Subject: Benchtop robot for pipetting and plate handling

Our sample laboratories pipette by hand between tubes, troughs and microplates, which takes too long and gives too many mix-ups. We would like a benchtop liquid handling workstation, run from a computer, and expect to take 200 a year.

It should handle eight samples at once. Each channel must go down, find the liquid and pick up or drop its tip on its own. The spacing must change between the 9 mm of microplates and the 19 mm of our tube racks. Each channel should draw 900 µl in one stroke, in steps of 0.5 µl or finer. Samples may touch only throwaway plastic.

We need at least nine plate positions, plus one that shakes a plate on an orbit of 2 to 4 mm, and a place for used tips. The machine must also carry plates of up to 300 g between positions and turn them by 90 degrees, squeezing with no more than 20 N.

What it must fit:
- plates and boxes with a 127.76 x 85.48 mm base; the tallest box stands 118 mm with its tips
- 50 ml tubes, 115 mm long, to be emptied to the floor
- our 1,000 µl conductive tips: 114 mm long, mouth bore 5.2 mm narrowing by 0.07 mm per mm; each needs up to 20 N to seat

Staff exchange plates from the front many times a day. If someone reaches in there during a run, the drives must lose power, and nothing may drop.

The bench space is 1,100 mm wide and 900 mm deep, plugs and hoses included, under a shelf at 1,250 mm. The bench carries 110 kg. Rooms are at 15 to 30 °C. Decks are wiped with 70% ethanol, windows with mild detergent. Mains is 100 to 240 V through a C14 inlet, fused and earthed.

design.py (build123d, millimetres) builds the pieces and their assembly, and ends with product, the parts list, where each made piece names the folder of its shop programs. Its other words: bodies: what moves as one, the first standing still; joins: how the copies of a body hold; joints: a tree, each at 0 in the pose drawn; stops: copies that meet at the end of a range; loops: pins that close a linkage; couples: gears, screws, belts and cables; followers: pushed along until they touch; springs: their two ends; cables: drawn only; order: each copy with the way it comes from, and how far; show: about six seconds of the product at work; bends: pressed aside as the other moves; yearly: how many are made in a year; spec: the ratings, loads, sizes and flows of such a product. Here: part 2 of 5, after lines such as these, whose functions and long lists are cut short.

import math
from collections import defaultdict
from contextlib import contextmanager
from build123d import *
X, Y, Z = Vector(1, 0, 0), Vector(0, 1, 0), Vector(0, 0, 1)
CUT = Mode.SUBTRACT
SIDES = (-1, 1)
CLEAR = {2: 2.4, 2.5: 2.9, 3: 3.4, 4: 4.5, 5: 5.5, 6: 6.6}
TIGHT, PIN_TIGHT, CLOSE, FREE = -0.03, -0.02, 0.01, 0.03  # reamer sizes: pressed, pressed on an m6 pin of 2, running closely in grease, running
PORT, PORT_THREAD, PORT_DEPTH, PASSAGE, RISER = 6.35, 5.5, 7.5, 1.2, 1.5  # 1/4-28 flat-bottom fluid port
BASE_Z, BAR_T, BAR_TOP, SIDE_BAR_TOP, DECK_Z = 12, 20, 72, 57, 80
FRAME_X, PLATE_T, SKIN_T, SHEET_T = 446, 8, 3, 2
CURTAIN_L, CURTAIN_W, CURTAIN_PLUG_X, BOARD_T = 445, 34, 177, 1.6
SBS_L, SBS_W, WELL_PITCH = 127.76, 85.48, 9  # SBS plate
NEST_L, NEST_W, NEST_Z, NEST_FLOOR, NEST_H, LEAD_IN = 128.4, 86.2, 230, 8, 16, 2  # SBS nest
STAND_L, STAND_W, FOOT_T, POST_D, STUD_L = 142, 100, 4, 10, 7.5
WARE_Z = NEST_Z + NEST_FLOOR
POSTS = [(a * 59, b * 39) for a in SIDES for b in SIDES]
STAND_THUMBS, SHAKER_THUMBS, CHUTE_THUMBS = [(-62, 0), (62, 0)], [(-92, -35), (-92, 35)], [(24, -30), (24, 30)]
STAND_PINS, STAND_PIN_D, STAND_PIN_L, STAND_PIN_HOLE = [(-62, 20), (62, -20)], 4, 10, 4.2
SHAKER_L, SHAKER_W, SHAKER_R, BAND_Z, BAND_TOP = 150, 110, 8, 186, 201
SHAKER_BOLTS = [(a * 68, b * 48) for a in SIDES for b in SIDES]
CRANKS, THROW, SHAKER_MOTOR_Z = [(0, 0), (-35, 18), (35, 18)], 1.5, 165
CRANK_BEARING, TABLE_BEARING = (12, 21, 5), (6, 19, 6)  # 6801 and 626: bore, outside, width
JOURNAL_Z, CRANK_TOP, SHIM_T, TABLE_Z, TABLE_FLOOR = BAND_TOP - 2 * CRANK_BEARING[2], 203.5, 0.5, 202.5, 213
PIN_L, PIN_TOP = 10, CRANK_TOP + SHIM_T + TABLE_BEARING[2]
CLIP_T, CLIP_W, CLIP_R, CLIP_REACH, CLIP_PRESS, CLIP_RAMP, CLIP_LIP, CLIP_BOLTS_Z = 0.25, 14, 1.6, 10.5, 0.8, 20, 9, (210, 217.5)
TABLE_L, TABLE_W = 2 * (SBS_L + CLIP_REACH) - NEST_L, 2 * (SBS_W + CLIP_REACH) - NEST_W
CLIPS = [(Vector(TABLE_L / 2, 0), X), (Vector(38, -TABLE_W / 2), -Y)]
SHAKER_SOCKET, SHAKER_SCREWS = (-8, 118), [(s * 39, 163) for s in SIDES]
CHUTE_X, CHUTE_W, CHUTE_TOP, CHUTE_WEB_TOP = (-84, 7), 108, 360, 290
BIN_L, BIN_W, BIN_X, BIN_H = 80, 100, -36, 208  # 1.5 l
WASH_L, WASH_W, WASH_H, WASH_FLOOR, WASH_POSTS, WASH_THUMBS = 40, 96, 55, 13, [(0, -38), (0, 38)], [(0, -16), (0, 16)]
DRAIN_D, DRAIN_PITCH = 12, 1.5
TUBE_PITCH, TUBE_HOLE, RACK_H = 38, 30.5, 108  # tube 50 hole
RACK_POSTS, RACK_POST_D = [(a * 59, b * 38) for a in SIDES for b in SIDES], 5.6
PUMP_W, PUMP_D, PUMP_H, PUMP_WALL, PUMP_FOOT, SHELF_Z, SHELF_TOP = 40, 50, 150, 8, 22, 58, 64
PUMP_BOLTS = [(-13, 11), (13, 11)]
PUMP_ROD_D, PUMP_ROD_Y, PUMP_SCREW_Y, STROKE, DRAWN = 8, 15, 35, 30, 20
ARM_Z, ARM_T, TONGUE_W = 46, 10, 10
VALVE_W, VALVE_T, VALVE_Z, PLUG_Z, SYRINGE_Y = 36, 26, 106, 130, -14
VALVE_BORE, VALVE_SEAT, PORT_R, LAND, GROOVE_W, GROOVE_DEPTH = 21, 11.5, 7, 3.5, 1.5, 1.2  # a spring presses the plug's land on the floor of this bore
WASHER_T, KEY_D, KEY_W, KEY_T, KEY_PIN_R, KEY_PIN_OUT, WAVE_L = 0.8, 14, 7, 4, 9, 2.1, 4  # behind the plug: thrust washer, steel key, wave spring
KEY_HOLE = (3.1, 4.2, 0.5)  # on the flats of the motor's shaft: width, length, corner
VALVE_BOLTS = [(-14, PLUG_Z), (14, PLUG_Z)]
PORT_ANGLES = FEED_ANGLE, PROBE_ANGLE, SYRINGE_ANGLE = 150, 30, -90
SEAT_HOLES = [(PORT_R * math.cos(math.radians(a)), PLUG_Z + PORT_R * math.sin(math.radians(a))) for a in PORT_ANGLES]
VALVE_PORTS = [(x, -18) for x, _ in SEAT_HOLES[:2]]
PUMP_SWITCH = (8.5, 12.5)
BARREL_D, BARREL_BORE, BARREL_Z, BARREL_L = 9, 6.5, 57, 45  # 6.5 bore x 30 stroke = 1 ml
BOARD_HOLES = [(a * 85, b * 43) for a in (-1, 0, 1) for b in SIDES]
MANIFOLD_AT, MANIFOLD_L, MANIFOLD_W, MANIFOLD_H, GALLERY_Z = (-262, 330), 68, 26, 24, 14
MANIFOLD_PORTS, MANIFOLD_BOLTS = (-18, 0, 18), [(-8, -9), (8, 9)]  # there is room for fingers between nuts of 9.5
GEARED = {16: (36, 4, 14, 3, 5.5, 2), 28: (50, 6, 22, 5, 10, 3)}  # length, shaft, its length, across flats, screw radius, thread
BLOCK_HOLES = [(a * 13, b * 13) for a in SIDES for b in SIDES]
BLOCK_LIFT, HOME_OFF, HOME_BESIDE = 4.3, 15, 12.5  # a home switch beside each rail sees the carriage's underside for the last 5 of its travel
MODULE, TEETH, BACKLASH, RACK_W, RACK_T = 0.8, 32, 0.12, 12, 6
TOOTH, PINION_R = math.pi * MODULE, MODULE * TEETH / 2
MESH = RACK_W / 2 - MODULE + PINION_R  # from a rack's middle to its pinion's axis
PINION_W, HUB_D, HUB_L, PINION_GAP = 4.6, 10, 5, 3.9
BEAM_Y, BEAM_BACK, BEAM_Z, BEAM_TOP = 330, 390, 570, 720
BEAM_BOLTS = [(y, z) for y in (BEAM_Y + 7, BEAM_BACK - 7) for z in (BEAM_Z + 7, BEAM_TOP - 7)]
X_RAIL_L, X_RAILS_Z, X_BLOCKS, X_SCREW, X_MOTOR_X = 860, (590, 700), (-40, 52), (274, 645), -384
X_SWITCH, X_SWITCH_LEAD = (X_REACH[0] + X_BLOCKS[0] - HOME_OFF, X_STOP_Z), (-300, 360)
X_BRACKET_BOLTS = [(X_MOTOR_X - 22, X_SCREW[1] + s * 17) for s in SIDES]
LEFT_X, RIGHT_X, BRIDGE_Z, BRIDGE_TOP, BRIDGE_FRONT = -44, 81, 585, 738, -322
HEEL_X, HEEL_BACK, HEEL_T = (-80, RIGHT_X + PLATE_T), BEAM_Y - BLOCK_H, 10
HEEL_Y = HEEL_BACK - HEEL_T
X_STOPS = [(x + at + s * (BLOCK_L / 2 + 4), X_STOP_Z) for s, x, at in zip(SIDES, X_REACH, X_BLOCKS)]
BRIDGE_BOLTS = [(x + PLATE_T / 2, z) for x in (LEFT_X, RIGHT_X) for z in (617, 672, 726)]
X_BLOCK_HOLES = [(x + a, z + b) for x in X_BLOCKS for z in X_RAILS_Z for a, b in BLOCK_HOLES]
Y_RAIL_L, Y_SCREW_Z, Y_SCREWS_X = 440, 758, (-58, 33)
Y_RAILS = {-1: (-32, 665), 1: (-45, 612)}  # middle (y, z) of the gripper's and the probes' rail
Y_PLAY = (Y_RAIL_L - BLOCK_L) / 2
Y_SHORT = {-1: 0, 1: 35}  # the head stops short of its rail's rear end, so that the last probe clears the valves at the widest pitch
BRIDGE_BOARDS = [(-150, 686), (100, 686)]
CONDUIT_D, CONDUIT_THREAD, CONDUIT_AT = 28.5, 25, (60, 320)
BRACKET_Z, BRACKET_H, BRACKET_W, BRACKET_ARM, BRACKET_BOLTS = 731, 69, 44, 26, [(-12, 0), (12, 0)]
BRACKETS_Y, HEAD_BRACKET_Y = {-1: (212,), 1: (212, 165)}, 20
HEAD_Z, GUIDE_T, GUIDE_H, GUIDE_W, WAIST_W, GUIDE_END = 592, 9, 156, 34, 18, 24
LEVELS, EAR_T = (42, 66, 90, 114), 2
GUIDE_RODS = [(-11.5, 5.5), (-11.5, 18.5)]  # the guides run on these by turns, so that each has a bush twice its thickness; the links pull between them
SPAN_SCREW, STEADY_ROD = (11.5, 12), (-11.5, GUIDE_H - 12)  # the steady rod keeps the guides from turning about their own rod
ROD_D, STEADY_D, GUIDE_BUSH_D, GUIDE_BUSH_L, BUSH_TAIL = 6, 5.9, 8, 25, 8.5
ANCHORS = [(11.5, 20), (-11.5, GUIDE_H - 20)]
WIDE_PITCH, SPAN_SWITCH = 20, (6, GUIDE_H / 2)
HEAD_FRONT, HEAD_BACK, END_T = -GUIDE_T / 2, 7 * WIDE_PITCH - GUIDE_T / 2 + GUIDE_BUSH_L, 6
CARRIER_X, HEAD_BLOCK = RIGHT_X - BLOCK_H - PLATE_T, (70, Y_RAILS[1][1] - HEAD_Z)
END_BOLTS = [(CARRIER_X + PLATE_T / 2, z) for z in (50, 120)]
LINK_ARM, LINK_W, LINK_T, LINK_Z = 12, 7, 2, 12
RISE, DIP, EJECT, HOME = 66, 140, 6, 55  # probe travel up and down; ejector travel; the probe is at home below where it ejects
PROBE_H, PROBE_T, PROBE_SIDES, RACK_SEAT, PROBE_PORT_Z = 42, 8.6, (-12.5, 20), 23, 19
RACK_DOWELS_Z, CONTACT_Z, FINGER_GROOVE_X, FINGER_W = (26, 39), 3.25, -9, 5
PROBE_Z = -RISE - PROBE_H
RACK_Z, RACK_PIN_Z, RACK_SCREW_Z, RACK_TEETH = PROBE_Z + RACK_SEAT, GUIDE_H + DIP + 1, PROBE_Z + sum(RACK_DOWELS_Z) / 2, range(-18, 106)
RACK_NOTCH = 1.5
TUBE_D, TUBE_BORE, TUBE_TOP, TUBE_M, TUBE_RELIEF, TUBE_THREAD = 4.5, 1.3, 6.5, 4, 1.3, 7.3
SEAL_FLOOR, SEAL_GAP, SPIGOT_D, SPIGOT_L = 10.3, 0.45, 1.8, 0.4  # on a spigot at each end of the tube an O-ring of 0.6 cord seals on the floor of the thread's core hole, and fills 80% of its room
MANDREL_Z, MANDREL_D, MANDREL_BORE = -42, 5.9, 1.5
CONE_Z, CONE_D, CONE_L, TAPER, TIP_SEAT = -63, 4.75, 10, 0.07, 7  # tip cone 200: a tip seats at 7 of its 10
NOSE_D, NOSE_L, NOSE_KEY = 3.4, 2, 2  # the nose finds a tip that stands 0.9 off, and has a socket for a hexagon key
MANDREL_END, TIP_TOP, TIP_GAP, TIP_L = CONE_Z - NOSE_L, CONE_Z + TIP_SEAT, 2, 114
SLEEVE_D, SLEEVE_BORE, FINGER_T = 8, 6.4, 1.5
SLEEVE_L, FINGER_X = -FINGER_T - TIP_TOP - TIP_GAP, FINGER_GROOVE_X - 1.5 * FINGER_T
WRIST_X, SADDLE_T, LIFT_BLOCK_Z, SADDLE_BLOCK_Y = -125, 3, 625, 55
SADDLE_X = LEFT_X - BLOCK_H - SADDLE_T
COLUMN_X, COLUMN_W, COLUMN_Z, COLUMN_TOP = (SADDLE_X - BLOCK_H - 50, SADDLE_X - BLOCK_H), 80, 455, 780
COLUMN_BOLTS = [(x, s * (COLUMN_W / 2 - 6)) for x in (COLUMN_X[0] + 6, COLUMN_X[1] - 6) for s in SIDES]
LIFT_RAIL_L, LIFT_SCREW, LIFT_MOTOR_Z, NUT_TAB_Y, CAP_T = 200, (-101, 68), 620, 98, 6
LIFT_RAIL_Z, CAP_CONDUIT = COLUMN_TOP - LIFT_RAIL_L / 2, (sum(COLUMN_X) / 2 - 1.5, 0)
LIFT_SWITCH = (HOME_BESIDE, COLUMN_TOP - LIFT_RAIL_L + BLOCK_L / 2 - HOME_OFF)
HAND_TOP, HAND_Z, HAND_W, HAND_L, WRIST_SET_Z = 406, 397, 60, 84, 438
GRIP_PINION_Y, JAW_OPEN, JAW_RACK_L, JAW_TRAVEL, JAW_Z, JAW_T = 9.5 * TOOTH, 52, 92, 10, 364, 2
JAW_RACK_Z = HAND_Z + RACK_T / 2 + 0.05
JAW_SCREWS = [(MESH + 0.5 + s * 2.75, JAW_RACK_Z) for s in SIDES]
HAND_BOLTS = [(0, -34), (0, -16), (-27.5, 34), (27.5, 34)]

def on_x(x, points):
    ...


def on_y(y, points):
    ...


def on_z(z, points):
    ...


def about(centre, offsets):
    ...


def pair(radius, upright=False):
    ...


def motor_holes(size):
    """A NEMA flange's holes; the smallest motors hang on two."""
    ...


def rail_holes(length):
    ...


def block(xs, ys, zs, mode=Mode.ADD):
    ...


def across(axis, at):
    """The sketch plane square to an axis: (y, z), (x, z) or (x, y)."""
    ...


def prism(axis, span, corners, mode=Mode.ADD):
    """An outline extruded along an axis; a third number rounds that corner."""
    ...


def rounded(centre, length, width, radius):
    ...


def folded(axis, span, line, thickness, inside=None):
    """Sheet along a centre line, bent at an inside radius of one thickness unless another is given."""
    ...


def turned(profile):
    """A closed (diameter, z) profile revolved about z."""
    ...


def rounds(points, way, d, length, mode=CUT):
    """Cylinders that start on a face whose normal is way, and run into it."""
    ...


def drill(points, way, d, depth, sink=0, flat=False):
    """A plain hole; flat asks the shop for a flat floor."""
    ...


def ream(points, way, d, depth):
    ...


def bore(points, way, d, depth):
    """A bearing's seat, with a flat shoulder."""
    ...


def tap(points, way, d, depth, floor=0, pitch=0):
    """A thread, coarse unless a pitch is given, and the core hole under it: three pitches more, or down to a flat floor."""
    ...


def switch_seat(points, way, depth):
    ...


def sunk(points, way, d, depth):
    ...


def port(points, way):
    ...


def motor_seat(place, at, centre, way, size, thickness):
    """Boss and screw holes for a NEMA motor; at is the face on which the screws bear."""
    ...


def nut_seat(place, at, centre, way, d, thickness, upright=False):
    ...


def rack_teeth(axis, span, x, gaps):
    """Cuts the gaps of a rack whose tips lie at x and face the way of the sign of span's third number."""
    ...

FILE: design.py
# ---- Gantry


def make_beam():
    wall, face, lump = 4, 8, 14
    with BuildPart() as beam:
        with BuildSketch(across(X, -FRAME_X)):
            with Locations(((BEAM_Y + BEAM_BACK) / 2, (BEAM_Z + BEAM_TOP) / 2)):
                RectangleRounded(BEAM_BACK - BEAM_Y, BEAM_TOP - BEAM_Z, 2)
            with Locations(((BEAM_Y + face + BEAM_BACK - wall) / 2, (BEAM_Z + BEAM_TOP) / 2)):
                Rectangle(BEAM_BACK - BEAM_Y - face - wall, BEAM_TOP - BEAM_Z - 2 * wall, mode=CUT)
            with Locations(*BEAM_BOLTS):
                Rectangle(lump - 2, lump - 2)  # for the end screws
        extrude(amount=2 * FRAME_X)
        for s in SIDES:
            tap(on_x(s * FRAME_X, BEAM_BOLTS), s * X, 6, 14)
        tap(on_y(BEAM_Y, [(x, z) for x in rail_holes(X_RAIL_L) for z in X_RAILS_Z]), -Y, 4, face)
        tap(on_y(BEAM_Y, X_BRACKET_BOLTS), -Y, 5, face)
        ream(on_y(BEAM_Y, X_STOPS), -Y, 8 + TIGHT, face)
        switch_seat(on_y(BEAM_Y, [X_SWITCH]), -Y, face)
        drill(on_z(BEAM_Z, [X_SWITCH_LEAD]), -Z, 8, wall)
    return beam.part


def make_x_bracket():
    x, z = X_MOTOR_X + PLATE_T, X_SCREW[1]
    with BuildPart() as bracket:
        prism(Z, (z - 32, z + 32), [(x, BEAM_Y), (x - 50, BEAM_Y), (x - 50, BEAM_Y - PLATE_T), (X_MOTOR_X, BEAM_Y - PLATE_T), (X_MOTOR_X, BEAM_Y - 90), (x, BEAM_Y - 90)])
        motor_seat(on_x, x, X_SCREW, X, 23, PLATE_T)
        drill(on_y(BEAM_Y, X_BRACKET_BOLTS), Y, CLEAR[5], PLATE_T)
    return bracket.part


def make_bridge_heel():
    with BuildPart() as heel:
        block(HEEL_X, (HEEL_Y, HEEL_BACK), (BEAM_Z, Y_SCREW_Z + 25))
        drill(on_y(HEEL_Y, X_BLOCK_HOLES), -Y, CLEAR[4], HEEL_T)
        sunk(on_y(HEEL_BACK, BRIDGE_BOLTS), Y, 4, HEEL_T)
        for x in Y_SCREWS_X:
            motor_seat(on_y, HEEL_Y, (x, Y_SCREW_Z), -Y, 17, HEEL_T)
    return heel.part


def y_stops(s):
    reach = Y_RAIL_L / 2 + 3
    return about(Y_RAILS[s], [(-reach, 0), (reach - Y_SHORT[s], -HOME_BESIDE if Y_SHORT[s] else 0)])


def y_switch(s):
    return about(Y_RAILS[s], [(Y_PLAY - Y_SHORT[s] + HOME_OFF, -HOME_BESIDE)])


def make_bridge_side(s):
    x = LEFT_X if s < 0 else RIGHT_X  # the face that carries the rail
    with BuildPart() as side:
        block((x, x + PLATE_T), (BRIDGE_FRONT, HEEL_Y), (BRIDGE_Z, BRIDGE_TOP))
        for y, way in ((BRIDGE_FRONT, -Y), (HEEL_Y, Y)):
            tap(on_y(y, [b for b in BRIDGE_BOLTS if b[0] * s > 0]), way, 4, 12)
        tap(on_x(x, about(Y_RAILS[s], [(y, 0) for y in rail_holes(Y_RAIL_L)])), -X, 4, PLATE_T)
        ream(on_x(x, y_stops(s)), -X, 6 + TIGHT, PLATE_T)
        switch_seat(on_x(x, y_switch(s)), -X, PLATE_T)
        tap(on_x(x, [p for y in BRACKETS_Y[s] for p in about((y, BRACKET_Z), BRACKET_BOLTS)]), -X, 4, PLATE_T)
        if s < 0:
            nut_seat(on_x, x, X_SCREW, -X, 12, PLATE_T, upright=True)
            for y, z in ((y, z) for y in (-170, 90) for z in (615, 712)):
                prism(X, (x, x + PLATE_T), rounded((y, z), 220, 28, 12), CUT)
        else:
            drill(on_x(x, [X_SCREW]), -X, 16, PLATE_T)
            tap(on_x(x, [p for at in BRIDGE_BOARDS for p in about(at, BOARD_HOLES)]), -X, 3, PLATE_T)
    return side.part


def make_bridge_nose():
    front = BRIDGE_FRONT - PLATE_T
    with BuildPart() as nose:
        prism(Y, (front, BRIDGE_FRONT), [(LEFT_X, BRIDGE_Z), (HEEL_X[1], BRIDGE_Z), (HEEL_X[1], Y_SCREW_Z + 13, 6), (-70, Y_SCREW_Z + 13, 6), (-70, 740), (LEFT_X, 714)])
        prism(Y, (front, BRIDGE_FRONT), rounded((22, 665), 90, 120, 12), CUT)
        sunk(on_y(front, BRIDGE_BOLTS), -Y, 4, PLATE_T)
        ream(on_y(front, [(x, Y_SCREW_Z) for x in Y_SCREWS_X]), -Y, 9 + TIGHT, PLATE_T)
    return nose.part


def make_conduit_bracket():
    leg, top = SHEET_T / 2, BRACKET_H - SHEET_T / 2
    with BuildPart() as bracket:
        folded(Y, (-BRACKET_W / 2, BRACKET_W / 2), [(leg, -8), (leg, top), (BRACKET_ARM + 20, top)], SHEET_T)
        drill(on_x(0, BRACKET_BOLTS), -X, CLEAR[4], SHEET_T)
        drill([Vector(BRACKET_ARM, 0, BRACKET_H)], Z, CONDUIT_THREAD + 0.5, SHEET_T)
    return bracket.part


# ---- Probe head


def make_carrier():
    with BuildPart() as carrier:
        block((CARRIER_X, CARRIER_X + PLATE_T), (HEAD_FRONT, HEAD_BACK), (0, GUIDE_H))
        drill(on_x(CARRIER_X, about(HEAD_BLOCK, BLOCK_HOLES)), -X, CLEAR[4], PLATE_T)
        tap(on_x(CARRIER_X, about((HEAD_BRACKET_Y, BRACKET_Z - HEAD_Z), BRACKET_BOLTS)), -X, 4, PLATE_T)
        for y, way in ((HEAD_FRONT, -Y), (HEAD_BACK, Y)):
            tap(on_y(y, END_BOLTS), way, 4, 12)
    return carrier.part


def make_head_front():
    front = HEAD_FRONT - END_T
    with BuildPart() as plate:
        block((-GUIDE_W / 2, CARRIER_X + PLATE_T), (front, HEAD_FRONT), (0, GUIDE_H))
        drill(on_y(front, [(MESH, LEVELS[0])]), -Y, HUB_D + 4, END_T)
        drill(on_y(front, END_BOLTS), -Y, CLEAR[4], END_T)
        drill(on_y(front, [STEADY_ROD]), -Y, CLEAR[3], END_T)
        sunk(on_y(front, ANCHORS), -Y, 3, END_T)
        ream(on_y(front, GUIDE_RODS), -Y, ROD_D + TIGHT, END_T)
    return plate.part


def make_head_back():
    back, right, left = HEAD_BACK + END_T, CARRIER_X + PLATE_T, -GUIDE_W / 2
    with BuildPart() as plate:
        prism(Y, (HEAD_BACK, back), [(left, -8), (right, -8), (right, 180, 6), (18, 180, 6), (18, GUIDE_H), (left, GUIDE_H), (left, 80), (-6, 80, 5), (-6, 29, 5), (left, 29)])
        drill(on_y(back, END_BOLTS), Y, CLEAR[4], END_T)
        drill(on_y(back, [STEADY_ROD]), Y, CLEAR[3], END_T)
        ream(on_y(back, GUIDE_RODS), Y, ROD_D + FREE, END_T)
        switch_seat(on_y(back, [SPAN_SWITCH]), Y, END_T)
        motor_seat(on_y, HEAD_BACK, SPAN_SCREW, -Y, 11, END_T)
        nut_seat(on_y, back, (Y_SCREWS_X[1], Y_SCREW_Z - HEAD_Z), Y, 8, END_T)
    return plate.part


def turned_over(points):
    return [(-x, GUIDE_H - z) for x, z in points]


def make_guide(level, nut=False):
    """One probe's guide, which fits either way up. Its ear carries the motor at one of four levels; the last guide takes the spacing nut.
    The holes, and the two faces that set the closed pitch, are masked against the anodising."""
    z, end, waist, top, r = LEVELS[level], GUIDE_W / 2, WAIST_W / 2, GUIDE_H - GUIDE_END, 3.2
    front, back, slot, floor = -GUIDE_T / 2, GUIDE_T / 2, RACK_W + 0.1, RACK_T / 2 + 0.05
    ear = [(waist, z - 10, r), (MESH + 9, z - 10, 4), (MESH + 9, z + 10, 4), (waist, z + 10, r)]
    left = [(-end, GUIDE_H), (-end, top), (-waist, top, r), (-waist, GUIDE_END, r), (-end, GUIDE_END)]
    with BuildPart() as guide:
        prism(Y, (front, back), [(-end, 0), (end, 0), (end, GUIDE_END), (waist, GUIDE_END, r), *ear, (waist, top, r), (end, top), (end, GUIDE_H), *left])
        prism(Y, (front, floor), rounded((0, GUIDE_H / 2), slot, GUIDE_H - 18, r), CUT)  # the rack runs between this channel's floor and two bridges
        for at in (0, GUIDE_H):
            prism(Y, (-floor, back), rounded((0, at), slot, 36, r), CUT)
        block((0, MESH + 10), (front, back - EAR_T), (z - 13.5, z + 13.5), CUT)
        ream(on_y(front, GUIDE_RODS + turned_over(GUIDE_RODS)), -Y, GUIDE_BUSH_D, GUIDE_T)
        ream(on_y(front, [SPAN_SCREW] if nut else [SPAN_SCREW, STEADY_ROD]), -Y, ROD_D + FREE, GUIDE_T)
        drill(on_y(back, [(MESH, z)]), Y, 4.5, EAR_T)
        drill(on_y(back, about((MESH, z), pair(GEARED[16][4], True))), Y, CLEAR[2], EAR_T)
        tap([Vector(-end, 0, LINK_Z)], -X, 3, 6)
        tap([Vector(end, 0, GUIDE_H - LINK_Z)], X, 3, 6)
        switch_seat([Vector(-waist, 0, GUIDE_H / 2)], -X, waist - slot / 2)
        if nut:
            nut_seat(on_y, front, STEADY_ROD, -Y, 5, GUIDE_T, upright=True)
        if level == 0:
            tap(on_y(front, ANCHORS), -Y, 3, GUIDE_T)
    return guide.part


def bush_profile(length):
    """The thin tail reaches forward into the empty hole of the guide in front."""
    tail, seat = GUIDE_BUSH_D - 0.4, GUIDE_BUSH_D + 0.04
    return [(0, -BUSH_TAIL), (tail, -BUSH_TAIL), (tail, 0), (seat, 0.6), (seat, length), (0, length)]


def make_guide_bush(length):
    with BuildPart() as bush:
        turned(bush_profile(length))
        ream([Z * -BUSH_TAIL], -Z, ROD_D + CLOSE, BUSH_TAIL + length)
    return bush.part


def make_steady_rod():
    length = HEAD_BACK - HEAD_FRONT
    with BuildPart() as rod:
        rounds([Z * length], Z, STEADY_D, length, Mode.ADD)
        for z, way in ((0, -Z), (length, Z)):
            tap([Z * z], way, 3, 8)
    return rod.part


def make_link():
    with BuildPart() as link:
        with BuildSketch():
            SlotCenterToCenter(2 * LINK_ARM, LINK_W)
        extrude(amount=LINK_T)
        for x, d in ((-LINK_ARM, 2 + CLOSE), (0, 4 + CLOSE), (LINK_ARM, 2 + PIN_TIGHT)):
            ream([Vector(x, 0, LINK_T)], Z, d, LINK_T)
    return link.part


PINION_BLANK = [(0, 0), (2 * (PINION_R + MODULE), 0), (2 * (PINION_R + MODULE), PINION_W), (HUB_D, PINION_W), (HUB_D, PINION_W + HUB_L), (0, PINION_W + HUB_L)]


def make_pinion():
    base, pressure = PINION_R * math.cos(math.radians(20)), math.radians(20)
    involute = lambda a: math.tan(a) - a
    half = lambda r: (TOOTH / 2 - BACKLASH) / 2 / PINION_R + involute(pressure) - involute(math.acos(min(base / r, 1)))
    radii = [PINION_R + h * MODULE for h in (-1.25, -0.1, 1)]
    at = lambda r, a: (r * math.cos(a), r * math.sin(a))
    with BuildPart() as pinion:
        with BuildSketch():
            with BuildLine():
                for a in (k * 2 * math.pi / TEETH for k in range(TEETH)):
                    for s in SIDES:
                        ThreePointArc(*[at(r, a + s * half(r)) for r in radii])
                    Line(*[at(radii[2], a + s * half(radii[2])) for s in SIDES])
                    Line(at(radii[0], a + half(radii[0])), at(radii[0], a + 2 * math.pi / TEETH - half(radii[0])))
            make_face()
        extrude(amount=PINION_W)
        rounds([Z * (PINION_W + HUB_L)], Z, HUB_D, HUB_L, Mode.ADD)
        ream([Z * (PINION_W + HUB_L)], Z, 4 + FREE, PINION_W + HUB_L)
        tap([Vector(HUB_D / 2, 0, PINION_W + HUB_L / 2)], X, 3, 4.7)
    return pinion.part


def make_probe_rack():
    with BuildPart() as rack:
        block((-RACK_W / 2, RACK_W / 2), (-RACK_T / 2, RACK_T / 2), (RACK_Z, RACK_PIN_Z + 5))
        rack_teeth(Y, (-RACK_T, RACK_T, 1), RACK_W / 2, [k * TOOTH for k in RACK_TEETH])
        block((-RACK_W, RACK_NOTCH - RACK_W / 2), (-RACK_T, RACK_T), (GUIDE_H / 2 - RISE - 4, GUIDE_H / 2 - HOME), CUT)  # from home upward, the switch sees this notch
        tap([Vector(RACK_W / 2, 0, RACK_SCREW_Z)], X, 3, RACK_W)
        ream(on_x(RACK_W / 2, [(0, RACK_PIN_Z), *((0, PROBE_Z + z) for z in RACK_DOWELS_Z)]), X, 2 + PIN_TIGHT, RACK_W)
    return rack.part


def tube_seat(at, way):
    """Thread and sealing bore for an end of the probe tube."""
    tap([Z * at], way, TUBE_M, TUBE_THREAD + 0.5, floor=SEAL_FLOOR)


def make_probe_block():
    (left, right), floor = PROBE_SIDES, TUBE_TOP + SEAL_FLOOR
    with BuildPart() as probe:
        block(PROBE_SIDES, (-PROBE_T / 2, PROBE_T / 2), (0, PROBE_H))
        block((-RACK_W / 2 - 0.1, RACK_W / 2), (-PROBE_T, PROBE_T), (RACK_SEAT, PROBE_H), CUT)
        block((left, FINGER_GROOVE_X), (-FINGER_W / 2 - 0.1, FINGER_W / 2 + 0.1), (0, PROBE_H), CUT)  # keeps the ejector from turning
        drill([Vector(right, 0, RACK_SCREW_Z - PROBE_Z)], X, CLEAR[3], right - RACK_W / 2)
        ream(on_x(right, [(0, z) for z in RACK_DOWELS_Z]), X, 2, right - RACK_W / 2)
        port([Vector(right, 0, PROBE_PORT_Z)], X)
        drill([Vector(right - PORT_DEPTH, 0, PROBE_PORT_Z)], X, 1.4, right - PORT_DEPTH + 0.8)
        tap([Vector(right, 0, CONTACT_Z)], X, 3, 8, floor=right - 1.5)  # the level sensor's contact
        drill([Vector()], -Z, TUBE_D, TUBE_TOP, flat=True)
        tube_seat(TUBE_TOP, -Z)
        drill([Z * floor], -Z, TUBE_BORE, PROBE_PORT_Z - floor + 0.6)
    return probe.part


SPIGOT_Z = SEAL_FLOOR - SEAL_GAP
TUBE_END = [(TUBE_D, 0), (3.1, 0), (3.1, TUBE_RELIEF), (TUBE_M, TUBE_RELIEF), (TUBE_M, TUBE_THREAD), (3.2, TUBE_THREAD), (3.2, SPIGOT_Z), (SPIGOT_D, SPIGOT_Z), (SPIGOT_D, SPIGOT_Z + SPIGOT_L), (TUBE_BORE, SPIGOT_Z + SPIGOT_L)]
PROBE_TUBE = [(d, MANDREL_Z - out) for d, out in TUBE_END[::-1]] + [(d, TUBE_TOP + out) for d, out in TUBE_END]
MANDREL = [(0, MANDREL_END), (NOSE_D, MANDREL_END), (CONE_D, CONE_Z), (CONE_D + TAPER * CONE_L, CONE_Z + CONE_L), (MANDREL_D, CONE_Z + CONE_L), (MANDREL_D, MANDREL_Z), (0, MANDREL_Z)]
NOSE_SOCKET_TOP, NOSE_PILOT = MANDREL_END + 2.5, 3.2


def make_probe_tube():
    with BuildPart() as tube:
        turned(PROBE_TUBE)
    return tube.part


def make_mandrel():
    with BuildPart() as mandrel:
        turned(MANDREL)
        tube_seat(MANDREL_Z, Z)
        drill([Z * MANDREL_END], -Z, NOSE_KEY, NOSE_PILOT, flat=True)
        drill([Z * MANDREL_END], -Z, MANDREL_BORE, MANDREL_Z - SEAL_FLOOR + 0.1 - MANDREL_END)
        with BuildSketch(across(Z, MANDREL_END)):
            RegularPolygon(NOSE_KEY / 2, 6, major_radius=False)
        extrude(amount=NOSE_SOCKET_TOP - MANDREL_END, mode=CUT)
    return mandrel.part


def make_tube(d, inside, length):
    with BuildPart() as tube:
        with BuildSketch():
            Circle(d / 2)
            if inside:
                Circle(inside / 2, mode=CUT)
        extrude(amount=length)
    return tube.part


def make_ejector_finger():
    with BuildPart() as finger:
        folded(Y, (-FINGER_W / 2, FINGER_W / 2), [(0, -FINGER_T / 2), (FINGER_X, -FINGER_T / 2), (FINGER_X, PROBE_H + EJECT)], FINGER_T)
        block((-6, 6), (-SLEEVE_D / 2, SLEEVE_D / 2), (-FINGER_T, 0))
        drill([Vector()], Z, TUBE_D + 0.3, FINGER_T)
    return finger.part


# ---- Gripper


def make_saddle():
    x, z = SADDLE_X + SADDLE_T / 2, LIFT_MOTOR_Z + SADDLE_T / 2
    back, bend, top = NUT_TAB_Y - 2 * SADDLE_T, LIFT_MOTOR_Z + 2 * SADDLE_T, Y_SCREW_Z + 14
    with BuildPart() as saddle:
        prism(X, (SADDLE_X, SADDLE_X + SADDLE_T), [(-22, 603, 4), (40, 603, 4), (40, bend + 4), (45, bend + 4), (45, bend), (back, bend), (back, top), (50, top, 4), (-22, 660, 4)])
        folded(Y, (45, back), [(x, 660), (x, z), (LIFT_SCREW[0] - 23, z)], SADDLE_T)
        folded(Z, (Y_SCREW_Z - 14, top), [(x, 70), (x, NUT_TAB_Y - SADDLE_T / 2), (LEFT_X, NUT_TAB_Y - SADDLE_T / 2)], SADDLE_T)
        drill(on_x(SADDLE_X, about((0, LIFT_BLOCK_Z), BLOCK_HOLES) + about((SADDLE_BLOCK_Y, Y_RAILS[-1][1]), BLOCK_HOLES)), -X, CLEAR[4], SADDLE_T)
        motor_seat(on_z, LIFT_MOTOR_Z + SADDLE_T, LIFT_SCREW, Z, 17, SADDLE_T)
        nut_seat(on_y, NUT_TAB_Y, (Y_SCREWS_X[0], Y_SCREW_Z), Y, 8, SADDLE_T, upright=True)
    return saddle.part


def make_column():
    (left, right), wall, face = COLUMN_X, 3, 6
    with BuildPart() as column:
        with BuildSketch(across(Z, COLUMN_Z)):
            with Locations(((left + right) / 2, 0)):
                RectangleRounded(right - left, COLUMN_W, 3)
            with Locations(((left + wall + right - face) / 2, 0)):
                Rectangle(right - left - wall - face, COLUMN_W - 2 * wall, mode=CUT)
            with Locations(*COLUMN_BOLTS):
                Rectangle(8, 8)
        extrude(amount=COLUMN_TOP - COLUMN_Z)
        for z, way in ((COLUMN_Z, -Z), (COLUMN_TOP, Z)):
            tap(on_z(z, COLUMN_BOLTS), way, 4, 12)
        tap(on_x(right, [(0, LIFT_RAIL_Z + z) for z in rail_holes(LIFT_RAIL_L)]), X, 4, face)
        ream(on_x(right, [(0, COLUMN_TOP - LIFT_RAIL_L - 3)]), X, 6 + TIGHT, face)
        switch_seat(on_x(right, [LIFT_SWITCH]), X, face)
    return column.part


def make_column_cap():
    left, right, top = COLUMN_X[0], SADDLE_X - 7, COLUMN_TOP + CAP_T
    with BuildPart() as cap:
        prism(Z, (COLUMN_TOP, top), [(left, -COLUMN_W / 2, 3), (right, -COLUMN_W / 2, 3), (right, LIFT_SCREW[1] + 14, 6), (LIFT_SCREW[0] - 16, LIFT_SCREW[1] + 14, 6), (left, COLUMN_W / 2, 3)])
        drill(on_z(top, COLUMN_BOLTS), Z, CLEAR[4], CAP_T)
        drill(on_z(top, [CAP_CONDUIT]), Z, CONDUIT_THREAD + 0.5, CAP_T)
        nut_seat(on_z, top, LIFT_SCREW, Z, 8, CAP_T)
    return cap.part


def make_column_foot():
    low = COLUMN_Z - PLATE_T
    with BuildPart() as foot:
        prism(Z, (low, COLUMN_Z), rounded((sum(COLUMN_X) / 2, 0), COLUMN_X[1] - COLUMN_X[0] + 6, COLUMN_W + 6, 4))
        sunk(on_z(low, COLUMN_BOLTS), -Z, 4, PLATE_T)
        sunk(on_z(low, about((WRIST_X, 0), pair(GEARED[28][4]))), -Z, 3, PLATE_T)
        prism(Z, (low, COLUMN_Z), rounded((WRIST_X, 13), 8, 34, 3.9), CUT)  # for the wrist's shaft, and for the coiled lead, which passes under the motor, clear of the turning hand
    return foot.part


WRIST_TOP = COLUMN_Z - PLATE_T - 1
WRIST_SPINDLE = [(0, HAND_Z + 0.5), (9.4, HAND_Z + 0.5), (10.04, HAND_Z + 1.2), (10.04, HAND_TOP), (14, HAND_TOP), (14, WRIST_TOP), (0, WRIST_TOP)]  # its seat is knurled


def make_wrist_spindle():
    with BuildPart() as shaft:
        turned(WRIST_SPINDLE)
        ream([Z * WRIST_TOP], Z, 6 + FREE, 14)
        tap([Vector(7, 0, WRIST_SET_Z)], X, 3, 5.5)
    return shaft.part


def make_hand():
    roof = HAND_Z + RACK_T + 0.1
    with BuildPart() as hand:
        prism(Z, (HAND_Z, HAND_TOP), rounded((0, 0), HAND_W + 4, HAND_L, 3))
        for s in SIDES:
            block((s * MESH - RACK_W / 2 - 0.05, s * MESH + RACK_W / 2 + 0.05), (-HAND_L, HAND_L), (HAND_Z, roof), CUT)
        rounds([Vector(0, GRIP_PINION_Y, HAND_Z)], -Z, 2 * PINION_R + 4, HAND_TOP - EAR_T - HAND_Z)
        ream([Z * HAND_Z], -Z, 10, HAND_TOP - HAND_Z)
        drill([Vector(0, GRIP_PINION_Y, HAND_TOP)], Z, 4.5, EAR_T)
        drill(on_z(HAND_TOP, about((0, GRIP_PINION_Y), pair(GEARED[16][4]))), Z, CLEAR[2], EAR_T)
        tap(on_z(HAND_Z, HAND_BOLTS), -Z, 3, HAND_TOP - HAND_Z)
    return hand.part


def make_hand_cover():
    with BuildPart() as cover:
        prism(Z, (HAND_Z - SKIN_T, HAND_Z), rounded((0, 0), HAND_W + 4, HAND_L, 3))
        drill([Vector(0, GRIP_PINION_Y, HAND_Z)], Z, HUB_D + 3, SKIN_T)
        drill(on_z(HAND_Z, HAND_BOLTS), Z, CLEAR[3], SKIN_T)
        for s in SIDES:  # these stop the jaws as they open
            block((s * (MESH + 2) - 1.5, s * (MESH + 2) + 1.5), (s, -s * (JAW_TRAVEL + 2)), (HAND_Z - SKIN_T, HAND_Z), CUT)
    return cover.part


def make_jaw_rack():
    with BuildPart() as rack:
        block((MESH - RACK_W / 2, MESH + RACK_W / 2), (JAW_OPEN - JAW_RACK_L, JAW_OPEN), (JAW_RACK_Z - RACK_T / 2, JAW_RACK_Z + RACK_T / 2))
        rack_teeth(Z, (HAND_Z - 1, HAND_TOP, -1), MESH - RACK_W / 2, [(k + 0.5) * TOOTH for k in range(-15, 16)])
        tap(on_y(JAW_OPEN, JAW_SCREWS), Y, 2.5, 7)
        ream([Vector(MESH + 2, 0, JAW_RACK_Z + RACK_T / 2)], Z, 2 + PIN_TIGHT, RACK_T)
    return rack.part


def make_jaw():
    with BuildPart() as jaw:
        prism(Y, (JAW_OPEN, JAW_OPEN + JAW_T), [(-25, JAW_Z, 2), (25, JAW_Z, 2), (25, HAND_TOP, 2), (11, HAND_TOP, 2), (11, JAW_Z + 22, 3), (-25, JAW_Z + 12, 2)])
        drill(on_y(JAW_OPEN, JAW_SCREWS), -Y, 2.7, JAW_T)
    return jaw.part


# ---- Syringe pumps


def make_pump_body():
    span, slot = (-PUMP_W / 2, PUMP_W / 2), (ARM_Z - STROKE - 4, ARM_Z + ARM_T + 4)
    with BuildPart() as body:
        prism(X, span, [(3, 0), (PUMP_FOOT, 0), (PUMP_FOOT, PUMP_WALL), (PUMP_WALL, PUMP_WALL), (PUMP_WALL, SHELF_Z), (PUMP_D, SHELF_Z), (PUMP_D, SHELF_TOP), (PUMP_WALL, SHELF_TOP), (PUMP_WALL, PUMP_H), (0, PUMP_H), (0, 3), (3, 3)])
        prism(Y, (0, PUMP_WALL), rounded((0, (slot[0] + SHELF_Z) / 2), TONGUE_W + 0.6, SHELF_Z - slot[0], 3.2), CUT)
        tap(on_z(0, PUMP_BOLTS), -Z, 4, PUMP_WALL)
        ream(on_z(SHELF_TOP, [(0, PUMP_ROD_Y)]), Z, PUMP_ROD_D + TIGHT, SHELF_TOP)
        motor_seat(on_z, SHELF_Z, (0, PUMP_SCREW_Y), -Z, 11, SHELF_TOP - SHELF_Z)
        switch_seat(on_z(SHELF_TOP, [PUMP_SWITCH]), Z, SHELF_TOP - SHELF_Z)
        tap(on_y(0, VALVE_BOLTS), -Y, 3, PUMP_WALL)
        drill(on_y(0, [(0, PLUG_Z)]), -Y, 4.5, PUMP_WALL)
        ream(on_y(0, [(0, PLUG_Z - KEY_PIN_R)]), -Y, 2 + PIN_TIGHT, PUMP_WALL)
        sunk(on_y(0, about((0, PLUG_Z), pair(GEARED[16][4]))), -Y, 2, PUMP_WALL)
    return body.part

def make_pump_arm():
    half, top = TONGUE_W / 2, ARM_Z + ARM_T
    with BuildPart() as arm:
        prism(Z, (ARM_Z, top), [(-half, SYRINGE_Y - 6, 3), (half, SYRINGE_Y - 6, 3), (half, 9), (11, 9, 2), (11, PUMP_SCREW_Y + 9, 3), (-11, PUMP_SCREW_Y + 9, 3), (-11, 9, 2), (-half, 9)])
        drill(on_z(top, [(0, SYRINGE_Y)]), Z, CLEAR[3], ARM_T)
        ream(on_z(top, [(0, PUMP_ROD_Y)]), Z, PUMP_ROD_D + 4 + TIGHT, ARM_T)
        nut_seat(on_z, ARM_Z, (0, PUMP_SCREW_Y), -Z, 5, ARM_T)
    return arm.part


def make_valve_body():
    *upper, lower = SEAT_HOLES
    with BuildPart() as valve:
        block((-VALVE_W / 2, VALVE_W / 2), (-VALVE_T, 0), (VALVE_Z, PUMP_H))
        rounds(on_y(-VALVE_T - 2, [(0, PLUG_Z)]), -Y, 21, 2, Mode.ADD)
        drill(on_y(0, [(0, PLUG_Z)]), Y, VALVE_BORE, VALVE_SEAT, flat=True)
        port(on_z(PUMP_H, VALVE_PORTS), Z)
        port(on_z(VALVE_Z, [(0, SYRINGE_Y)]), -Z)
        drill(on_z(PUMP_H - PORT_DEPTH, VALVE_PORTS), Z, RISER, PUMP_H - PORT_DEPTH - upper[0][1] + RISER / 2)
        drill(on_z(VALVE_Z + PORT_DEPTH, [(0, SYRINGE_Y)]), -Z, RISER, lower[1] - VALVE_Z - PORT_DEPTH + RISER / 2)
        for holes, y in ((upper, VALVE_PORTS[0][1]), ([lower], SYRINGE_Y)):
            drill(on_y(-VALVE_SEAT, holes), Y, PASSAGE, -VALVE_SEAT - y)
        drill(on_z(VALVE_Z, [(0, -5)]), -Z, 2, PLUG_Z - VALVE_BORE / 2 - VALVE_Z + 0.5)  # a worn plug weeps here, and not into the motor
        drill(on_y(0, VALVE_BOLTS), Y, CLEAR[3], VALVE_T)
    return valve.part


PLUG_BACK, PLUG_D, KEY_FRONT = KEY_PIN_OUT + 0.2, VALVE_BORE - 0.3, WASHER_T + KEY_T
VALVE_PLUG = [(0, PLUG_BACK), (PLUG_D, PLUG_BACK), (PLUG_D, VALVE_SEAT - 0.5), (2 * PORT_R + LAND, VALVE_SEAT - 0.5), (2 * PORT_R + LAND, VALVE_SEAT), (0, VALVE_SEAT)]
BARREL_TOP, LIP_D, LINER_T, LINER_IN, LINER_D = BARREL_Z + BARREL_L, BARREL_BORE + 0.06, 0.8, 2, 3.4
CAP_Z, CAP_D, PORT_FLOOR = BARREL_TOP - 6, 12, VALVE_Z + PORT_DEPTH
CAP_NOSE = PORT_FLOOR - 0.3  # the liner stands out by this much, and seals on the port's floor
SYRINGE_CAP = [(0, CAP_Z), (CAP_D, CAP_Z), (CAP_D, VALVE_Z - 2), (5.2, VALVE_Z - 2), (5.2, VALVE_Z - 0.5), (PORT, VALVE_Z - 0.5), (PORT, VALVE_Z + 5), (5.2, VALVE_Z + 5), (5.2, CAP_NOSE), (0, CAP_NOSE)]
SYRINGE_LINER = [(0, BARREL_TOP - LINER_IN), (LIP_D - 0.3, BARREL_TOP - LINER_IN), (LIP_D, BARREL_TOP - LINER_IN + 0.5), (LIP_D, BARREL_TOP), (BARREL_D, BARREL_TOP),
                 (BARREL_D, BARREL_TOP + LINER_T), (LINER_D, BARREL_TOP + LINER_T), (LINER_D, PORT_FLOOR), (0, PORT_FLOOR)]
PISTON_L, PISTON_TOP = 11, BARREL_TOP - LINER_IN - 0.5
PISTON_Z, GLAND_D, GLAND_ROOT, GLAND_L = PISTON_TOP - PISTON_L, 5.2, 3.6, 1.5  # an O-ring of 1 mm cord, squeezed by a fifth, keeps the thin lip on the glass
PISTON = [(0, PISTON_Z), (LIP_D, PISTON_Z), (LIP_D, PISTON_Z + 1.3), (BARREL_BORE - 0.1, PISTON_Z + 2.2), (BARREL_BORE - 0.1, PISTON_TOP - 0.5), (BARREL_BORE - 0.6, PISTON_TOP), (0, PISTON_TOP)]
STUD_Z, STUD_TOP = PISTON_Z + GLAND_L, PISTON_Z + 7.3
PLUNGER = [(0, ARM_Z + ARM_T), (5, ARM_Z + ARM_T), (5, PISTON_Z), (GLAND_ROOT, PISTON_Z), (GLAND_ROOT, STUD_Z), (2.3, STUD_Z), (2.3, STUD_Z + 1.3), (3, STUD_Z + 1.3), (3, STUD_TOP - 0.3), (2.4, STUD_TOP), (0, STUD_TOP)]


def make_valve_plug():
    """A groove over a third of its land joins syringe and probe (0), feed and syringe (-120), or feed and probe to purge (120)."""
    with BuildPart() as plug:
        turned(VALVE_PLUG)
        block((-KEY_W / 2 - 0.1, KEY_W / 2 + 0.1), (-PLUG_D, PLUG_D), (0, KEY_FRONT + 0.5), CUT)
        drill([Z * PLUG_BACK], -Z, KEY_D + 0.25, KEY_FRONT + WAVE_L - PLUG_BACK, flat=True)
        drill([Z * VALVE_SEAT], Z, 2 * PORT_R - LAND, 0.5, flat=True)
        with BuildSketch(across(Z, VALVE_SEAT)):
            SlotArc(Edge.make_circle(PORT_R, start_angle=SYRINGE_ANGLE, end_angle=PROBE_ANGLE), GROOVE_W)
        extrude(amount=-GROOVE_DEPTH, mode=CUT)
    return plug.part


def make_valve_key(broached=True):
    """It sits on the motor's flats and bears the spring; its tail turns the plug, and meets a pin at each end of the swing."""
    half = KEY_W / 2
    with BuildPart() as key:
        rounds([Z * KEY_T], Z, KEY_D, KEY_T, Mode.ADD)
        prism(Z, (0, KEY_T), [(-half, 0), (half, 0), (half, KEY_PIN_R + 0.5, 1.5), (-half, KEY_PIN_R + 0.5, 1.5)])
        drill([Z * KEY_T], Z, GEARED[16][3], KEY_T)
        if broached:
            prism(Z, (0, KEY_T), rounded((0, 0), *KEY_HOLE), CUT)
    return key.part


def make_syringe_cap():
    """Knurled outside, to be screwed in with the fingers."""
    with BuildPart() as cap:
        turned(SYRINGE_CAP)
        drill([Z * CAP_Z], -Z, BARREL_D + 0.1, BARREL_TOP + LINER_T - CAP_Z, flat=True)
        drill([Z * CAP_NOSE], Z, LINER_D + 0.05, CAP_NOSE - BARREL_TOP - LINER_T)
    return cap.part


def make_syringe_liner():
    """It seals in the glass, on its end and in the valve's port, so that the liquid meets neither the cap nor its glue."""
    with BuildPart() as liner:
        turned(SYRINGE_LINER)
        for z, way in ((BARREL_TOP - LINER_IN, -Z), (PORT_FLOOR, Z)):
            drill([Z * z], way, 1.5, 7)
    return liner.part


def make_piston():
    with BuildPart() as piston:
        turned(PISTON)
        drill([Z * PISTON_Z], -Z, GLAND_D, GLAND_L, flat=True)
        tap([Z * STUD_Z], -Z, 3, STUD_TOP + 0.5 - STUD_Z)
    return piston.part


def make_plunger():
    with BuildPart() as plunger:
        turned(PLUNGER)
        tap([Z * (ARM_Z + ARM_T)], -Z, 3, 7)
    return plunger.part


def manifold_outlets():
    sides = [(Vector(s * MANIFOLD_W / 2, y, GALLERY_Z), s * X) for s in SIDES for y in MANIFOLD_PORTS]
    return sides + [(Vector(0, s * MANIFOLD_L / 2, GALLERY_Z), s * Y) for s in SIDES]


def make_manifold():
    with BuildPart() as manifold:
        Box(MANIFOLD_W, MANIFOLD_L, MANIFOLD_H, align=(Align.CENTER, Align.CENTER, Align.MIN))
        for at, way in [*manifold_outlets(), (Z * MANIFOLD_H, Z)]:  # the feed is on top
            port([at], way)
            d, short = (3, -1.7) if way == Y else (2.7, 1.3) if way == -Y else (PASSAGE if way.X else 2, 0.6)  # the gallery is drilled from both ends, which meet beside the feed
            drill([at - way * PORT_DEPTH], way, d, (at - Z * GALLERY_Z).dot(way) - PORT_DEPTH - short)
        tap(on_z(0, MANIFOLD_BOLTS), -Z, 3, 9)
    return manifold.part


def make_board(length, width, holes=()):
    with BuildPart() as board:
        Box(length, width, BOARD_T, align=(Align.CENTER, Align.CENTER, Align.MIN))
        if holes:
            rounds(on_z(BOARD_T, holes), Z, 3.2, BOARD_T)
    return board.part


# ---- Stands, shaker, chute and tube rack


def make_nest():
    with BuildPart() as nest:
        prism(Z, (0, NEST_H), rounded((0, 0), STAND_L, STAND_W, 5))
        for length, width in ((NEST_L, NEST_W), (100, 2 * STAND_W), (2 * STAND_L, 56)):  # the sides stay open to the gripper
            block((-length / 2, length / 2), (-width / 2, width / 2), (NEST_FLOOR, NEST_H), CUT)
        prism(Z, (0, NEST_FLOOR), rounded((0, 0), 109, 73, 6.5), CUT)
        for grow in (0, LEAD_IN):
            with BuildSketch(Plane.XY.offset(NEST_H - LEAD_IN + grow)):
                RectangleRounded(NEST_L + 2 * grow, NEST_W + 2 * grow, 1 + grow)
        loft(ruled=True, mode=CUT)
        drill(on_z(NEST_H, [(a * (NEST_L / 2 - 2.7), b * (NEST_W / 2 - 2.7)) for a in SIDES for b in SIDES]), Z, 9, NEST_H - NEST_FLOOR, flat=True)
        tap(on_z(NEST_FLOOR, POSTS), Z, 5, NEST_FLOOR)
    return nest.part


POST_L = NEST_Z - DECK_Z - FOOT_T
POST = [(0, 0), (POST_D, 0), (POST_D, POST_L), (3.9, POST_L), (3.9, POST_L + 1.5), (5, POST_L + 1.5), (5, POST_L + STUD_L - 0.5), (4, POST_L + STUD_L), (0, POST_L + STUD_L)]


def make_post():
    with BuildPart() as post:
        turned(POST)
        tap([Vector()], -Z, 4, 9)
    return post.part


def make_stand_foot():
    with BuildPart() as foot:
        prism(Z, (0, FOOT_T), rounded((0, 0), STAND_L, STAND_W - 4, 5))
        prism(Z, (0, FOOT_T), rounded((0, 0), 102, 72, 8), CUT)
        sunk(on_z(0, POSTS), -Z, 4, FOOT_T)
        drill(on_z(0, STAND_THUMBS), -Z, CLEAR[4], FOOT_T)
        ream(on_z(0, STAND_PINS), -Z, STAND_PIN_D + PIN_TIGHT, FOOT_T)
    return foot.part


def make_wash_foot():
    with BuildPart() as foot:
        prism(Z, (0, FOOT_T), rounded((0, 0), WASH_L - 8, WASH_W, 5))
        sunk(on_z(0, WASH_POSTS), -Z, 4, FOOT_T)
        drill(on_z(0, WASH_THUMBS), -Z, CLEAR[4], FOOT_T)
    return foot.part


def make_wash_trough():
    """The eight probes are primed and purged into it; it drains by its own fall to the user's waste bottle."""
    with BuildPart() as trough:
        prism(Z, (0, WASH_H), rounded((0, 0), WASH_L, WASH_W, 5))
        prism(Z, (WASH_FLOOR, WASH_H), rounded((0, 0), WASH_L - 10, WASH_W - 10, 9), CUT)
        tap([Vector()], -Z, DRAIN_D, WASH_FLOOR, pitch=DRAIN_PITCH)
        tap(on_z(0, WASH_POSTS), -Z, 5, STUD_L + 1)
    return trough.part


def make_shaker_base():
    with BuildPart() as base:
        prism(Z, (DECK_Z, DECK_Z + FOOT_T), rounded((-14, 0), SHAKER_L + 28, SHAKER_W, SHAKER_R))
        sunk(on_z(DECK_Z, SHAKER_BOLTS), -Z, 4, FOOT_T)
        drill(on_z(DECK_Z, SHAKER_THUMBS), -Z, CLEAR[4], FOOT_T)
        ream(on_z(DECK_Z, STAND_PINS), -Z, STAND_PIN_D + PIN_TIGHT, FOOT_T)
    return base.part


def make_shaker_case():
    low, wall = DECK_Z + FOOT_T, 3
    with BuildPart() as case:
        with BuildSketch(across(Z, low)):
            RectangleRounded(SHAKER_L, SHAKER_W, SHAKER_R)
            Rectangle(SHAKER_L - 2 * wall, SHAKER_W - 2 * wall, mode=CUT)
            with Locations(*SHAKER_BOLTS):
                Rectangle(9, 9)
        extrude(amount=BAND_Z - low)
        for z, way in ((low, -Z), (BAND_Z, Z)):
            tap(on_z(z, SHAKER_BOLTS), way, 4, 12)
        drill(on_x(-SHAKER_L / 2, [SHAKER_SOCKET]), -X, 12.2, wall)
        tap(on_x(-SHAKER_L / 2, SHAKER_SCREWS), -X, 4, wall)
    return case.part


def make_shaker_band():
    thick = BAND_TOP - BAND_Z
    with BuildPart() as band:
        prism(Z, (BAND_Z, BAND_TOP), rounded((0, 0), SHAKER_L, SHAKER_W, SHAKER_R))
        sunk(on_z(BAND_TOP, SHAKER_BOLTS), Z, 4, thick)
        sunk(on_z(BAND_TOP, motor_holes(17)), Z, 3, thick)
        bore(on_z(BAND_TOP, CRANKS), Z, CRANK_BEARING[1] - 0.01, BAND_TOP - JOURNAL_Z)
        drill(on_z(JOURNAL_Z, CRANKS), Z, 18.5, JOURNAL_Z - BAND_Z)
    return band.part


CRANK_Z, CRANK_SET_Z, WEIGHT_D, WEIGHT_FLAT = 170, 177, 32, 6  # cut away on the pin's side, the three hubs balance table and plate
JOURNAL_D, NECK_D, CIRCLIP_ROOT, CIRCLIP_GROOVE = CRANK_BEARING[0] + 0.01, 14, 11.5, 1.3
CRANK = [(0, CRANK_Z), (WEIGHT_D, CRANK_Z), (WEIGHT_D, BAND_Z - 0.5), (NECK_D, BAND_Z - 0.5), (NECK_D, JOURNAL_Z), (JOURNAL_D, JOURNAL_Z), (JOURNAL_D, BAND_TOP),
         (CIRCLIP_ROOT, BAND_TOP), (CIRCLIP_ROOT, BAND_TOP + CIRCLIP_GROOVE), (JOURNAL_D, BAND_TOP + CIRCLIP_GROOVE), (JOURNAL_D, CRANK_TOP), (0, CRANK_TOP)]
PIN_SEAT = PIN_TOP - PIN_L - 0.3


def make_crank():
    with BuildPart() as crank:
        turned(CRANK)
        block((WEIGHT_FLAT, WEIGHT_D), (-WEIGHT_D, WEIGHT_D), (CRANK_Z, BAND_Z + 0.5), CUT)
        ream([Z * CRANK_Z], -Z, 5 + FREE, 15.5)
        ream([Vector(THROW, 0, CRANK_TOP)], Z, TABLE_BEARING[0] + CLOSE, CRANK_TOP - PIN_SEAT)  # this seat, and not the thread, sets the throw
        drill([Vector(THROW, 0, PIN_SEAT)], Z, TABLE_BEARING[0] - 0.2, 0.8, flat=True)  # room for the reamer's lead
        tap([Vector(THROW, 0, PIN_SEAT)], Z, 5, 8)
        tap([Vector(WEIGHT_FLAT, 0, CRANK_SET_Z)], X, 3, WEIGHT_FLAT - 0.9)
    return crank.part


def make_shaker_table():
    with BuildPart() as table:
        prism(Z, (TABLE_Z, NEST_Z), rounded((0, 0), TABLE_L, TABLE_W, SHAKER_R))
        prism(Z, (TABLE_FLOOR, NEST_Z), rounded((0, 0), 100, 80, 10), CUT)
        drill(on_y(TABLE_W / 2, [(0, TABLE_FLOOR + 3)]), Y, 6, TABLE_W / 2 - 40)  # spills run out at the back
        bore(on_z(TABLE_Z, CRANKS), -Z, TABLE_BEARING[1] - 0.05, PIN_TOP - TABLE_Z)
        drill(on_z(PIN_TOP, CRANKS), -Z, 15.5, TABLE_FLOOR - PIN_TOP)
        drill(on_z(TABLE_Z, POSTS), -Z, CLEAR[5], NEST_Z - TABLE_Z)
        drill(on_z(TABLE_Z, POSTS), -Z, 10, 10, flat=True)
        for at, way in CLIPS:
            tap([at + Z * z for z in CLIP_BOLTS_Z], way, 3, 7)
    return table.part


def make_plate_clip():
    """A leaf on the table's side, drawn as it stands free: its nose lies CLIP_PRESS inside the plate's flange, and presses with about 1.2 N."""
    leg, level, bend, ramp = CLIP_T / 2, WARE_Z + 0.2 + CLIP_T / 2, CLIP_R + CLIP_T / 2, math.radians(CLIP_RAMP)
    run = bend * math.tan(math.pi / 4 + ramp / 2)
    corner = CLIP_R + CLIP_T - CLIP_REACH - CLIP_PRESS - run
    lip = (corner + (run + CLIP_LIP) * math.sin(ramp), level + (run + CLIP_LIP) * math.cos(ramp))
    with BuildPart() as clip:
        folded(Y, (-CLIP_W / 2, CLIP_W / 2), [(leg, CLIP_BOLTS_Z[0] - 5), (leg, level), (corner, level), lip], CLIP_T, CLIP_R)
        drill(on_x(0, [(0, z) for z in CLIP_BOLTS_Z]), -X, CLEAR[3], CLIP_T)
    return clip.part


def make_chute():
    (left, right), half = CHUTE_X, CHUTE_W / 2 - SHEET_T / 2
    web = right - SHEET_T / 2
    with BuildPart() as chute:
        folded(Z, (DECK_Z + 8, CHUTE_WEB_TOP), [(left, -half), (web, -half), (web, half), (left, half)], SHEET_T)
        for s in SIDES:
            prism(Y, (s * (half - SHEET_T / 2), s * (half + SHEET_T / 2)), [(left, 280), (right - 8, 280), (right - 8, CHUTE_TOP, 6), (left, CHUTE_TOP, 6)])
        folded(Y, (-44, 44), [(web, 120), (web, DECK_Z + SHEET_T / 2), (right + 28, DECK_Z + SHEET_T / 2)], SHEET_T)
        drill(on_z(DECK_Z, CHUTE_THUMBS), -Z, CLEAR[4], SHEET_T)
    return chute.part


def make_tip_bin():
    """It stands in the chute, and lifts out to be emptied."""
    with BuildPart() as tube:
        with BuildSketch():
            Rectangle(BIN_L, BIN_W)
            Rectangle(BIN_L - 2 * SHEET_T, BIN_W - 2 * SHEET_T, mode=CUT)
        extrude(amount=BIN_H)
    return tube.part


TUBE_PLACES = [(a * TUBE_PITCH, b * TUBE_PITCH / 2) for a in (-1, 0, 1) for b in SIDES]


def make_rack_plate(thickness, hole):
    with BuildPart() as plate:
        prism(Z, (0, thickness), rounded((0, 0), SBS_L, SBS_W, 3))
        drill(on_z(thickness, TUBE_PLACES), Z, hole, thickness)
        ream(on_z(thickness, RACK_POSTS), Z, RACK_POST_D - 0.1, thickness)  # for the posts' knurled ends
    return plate.part
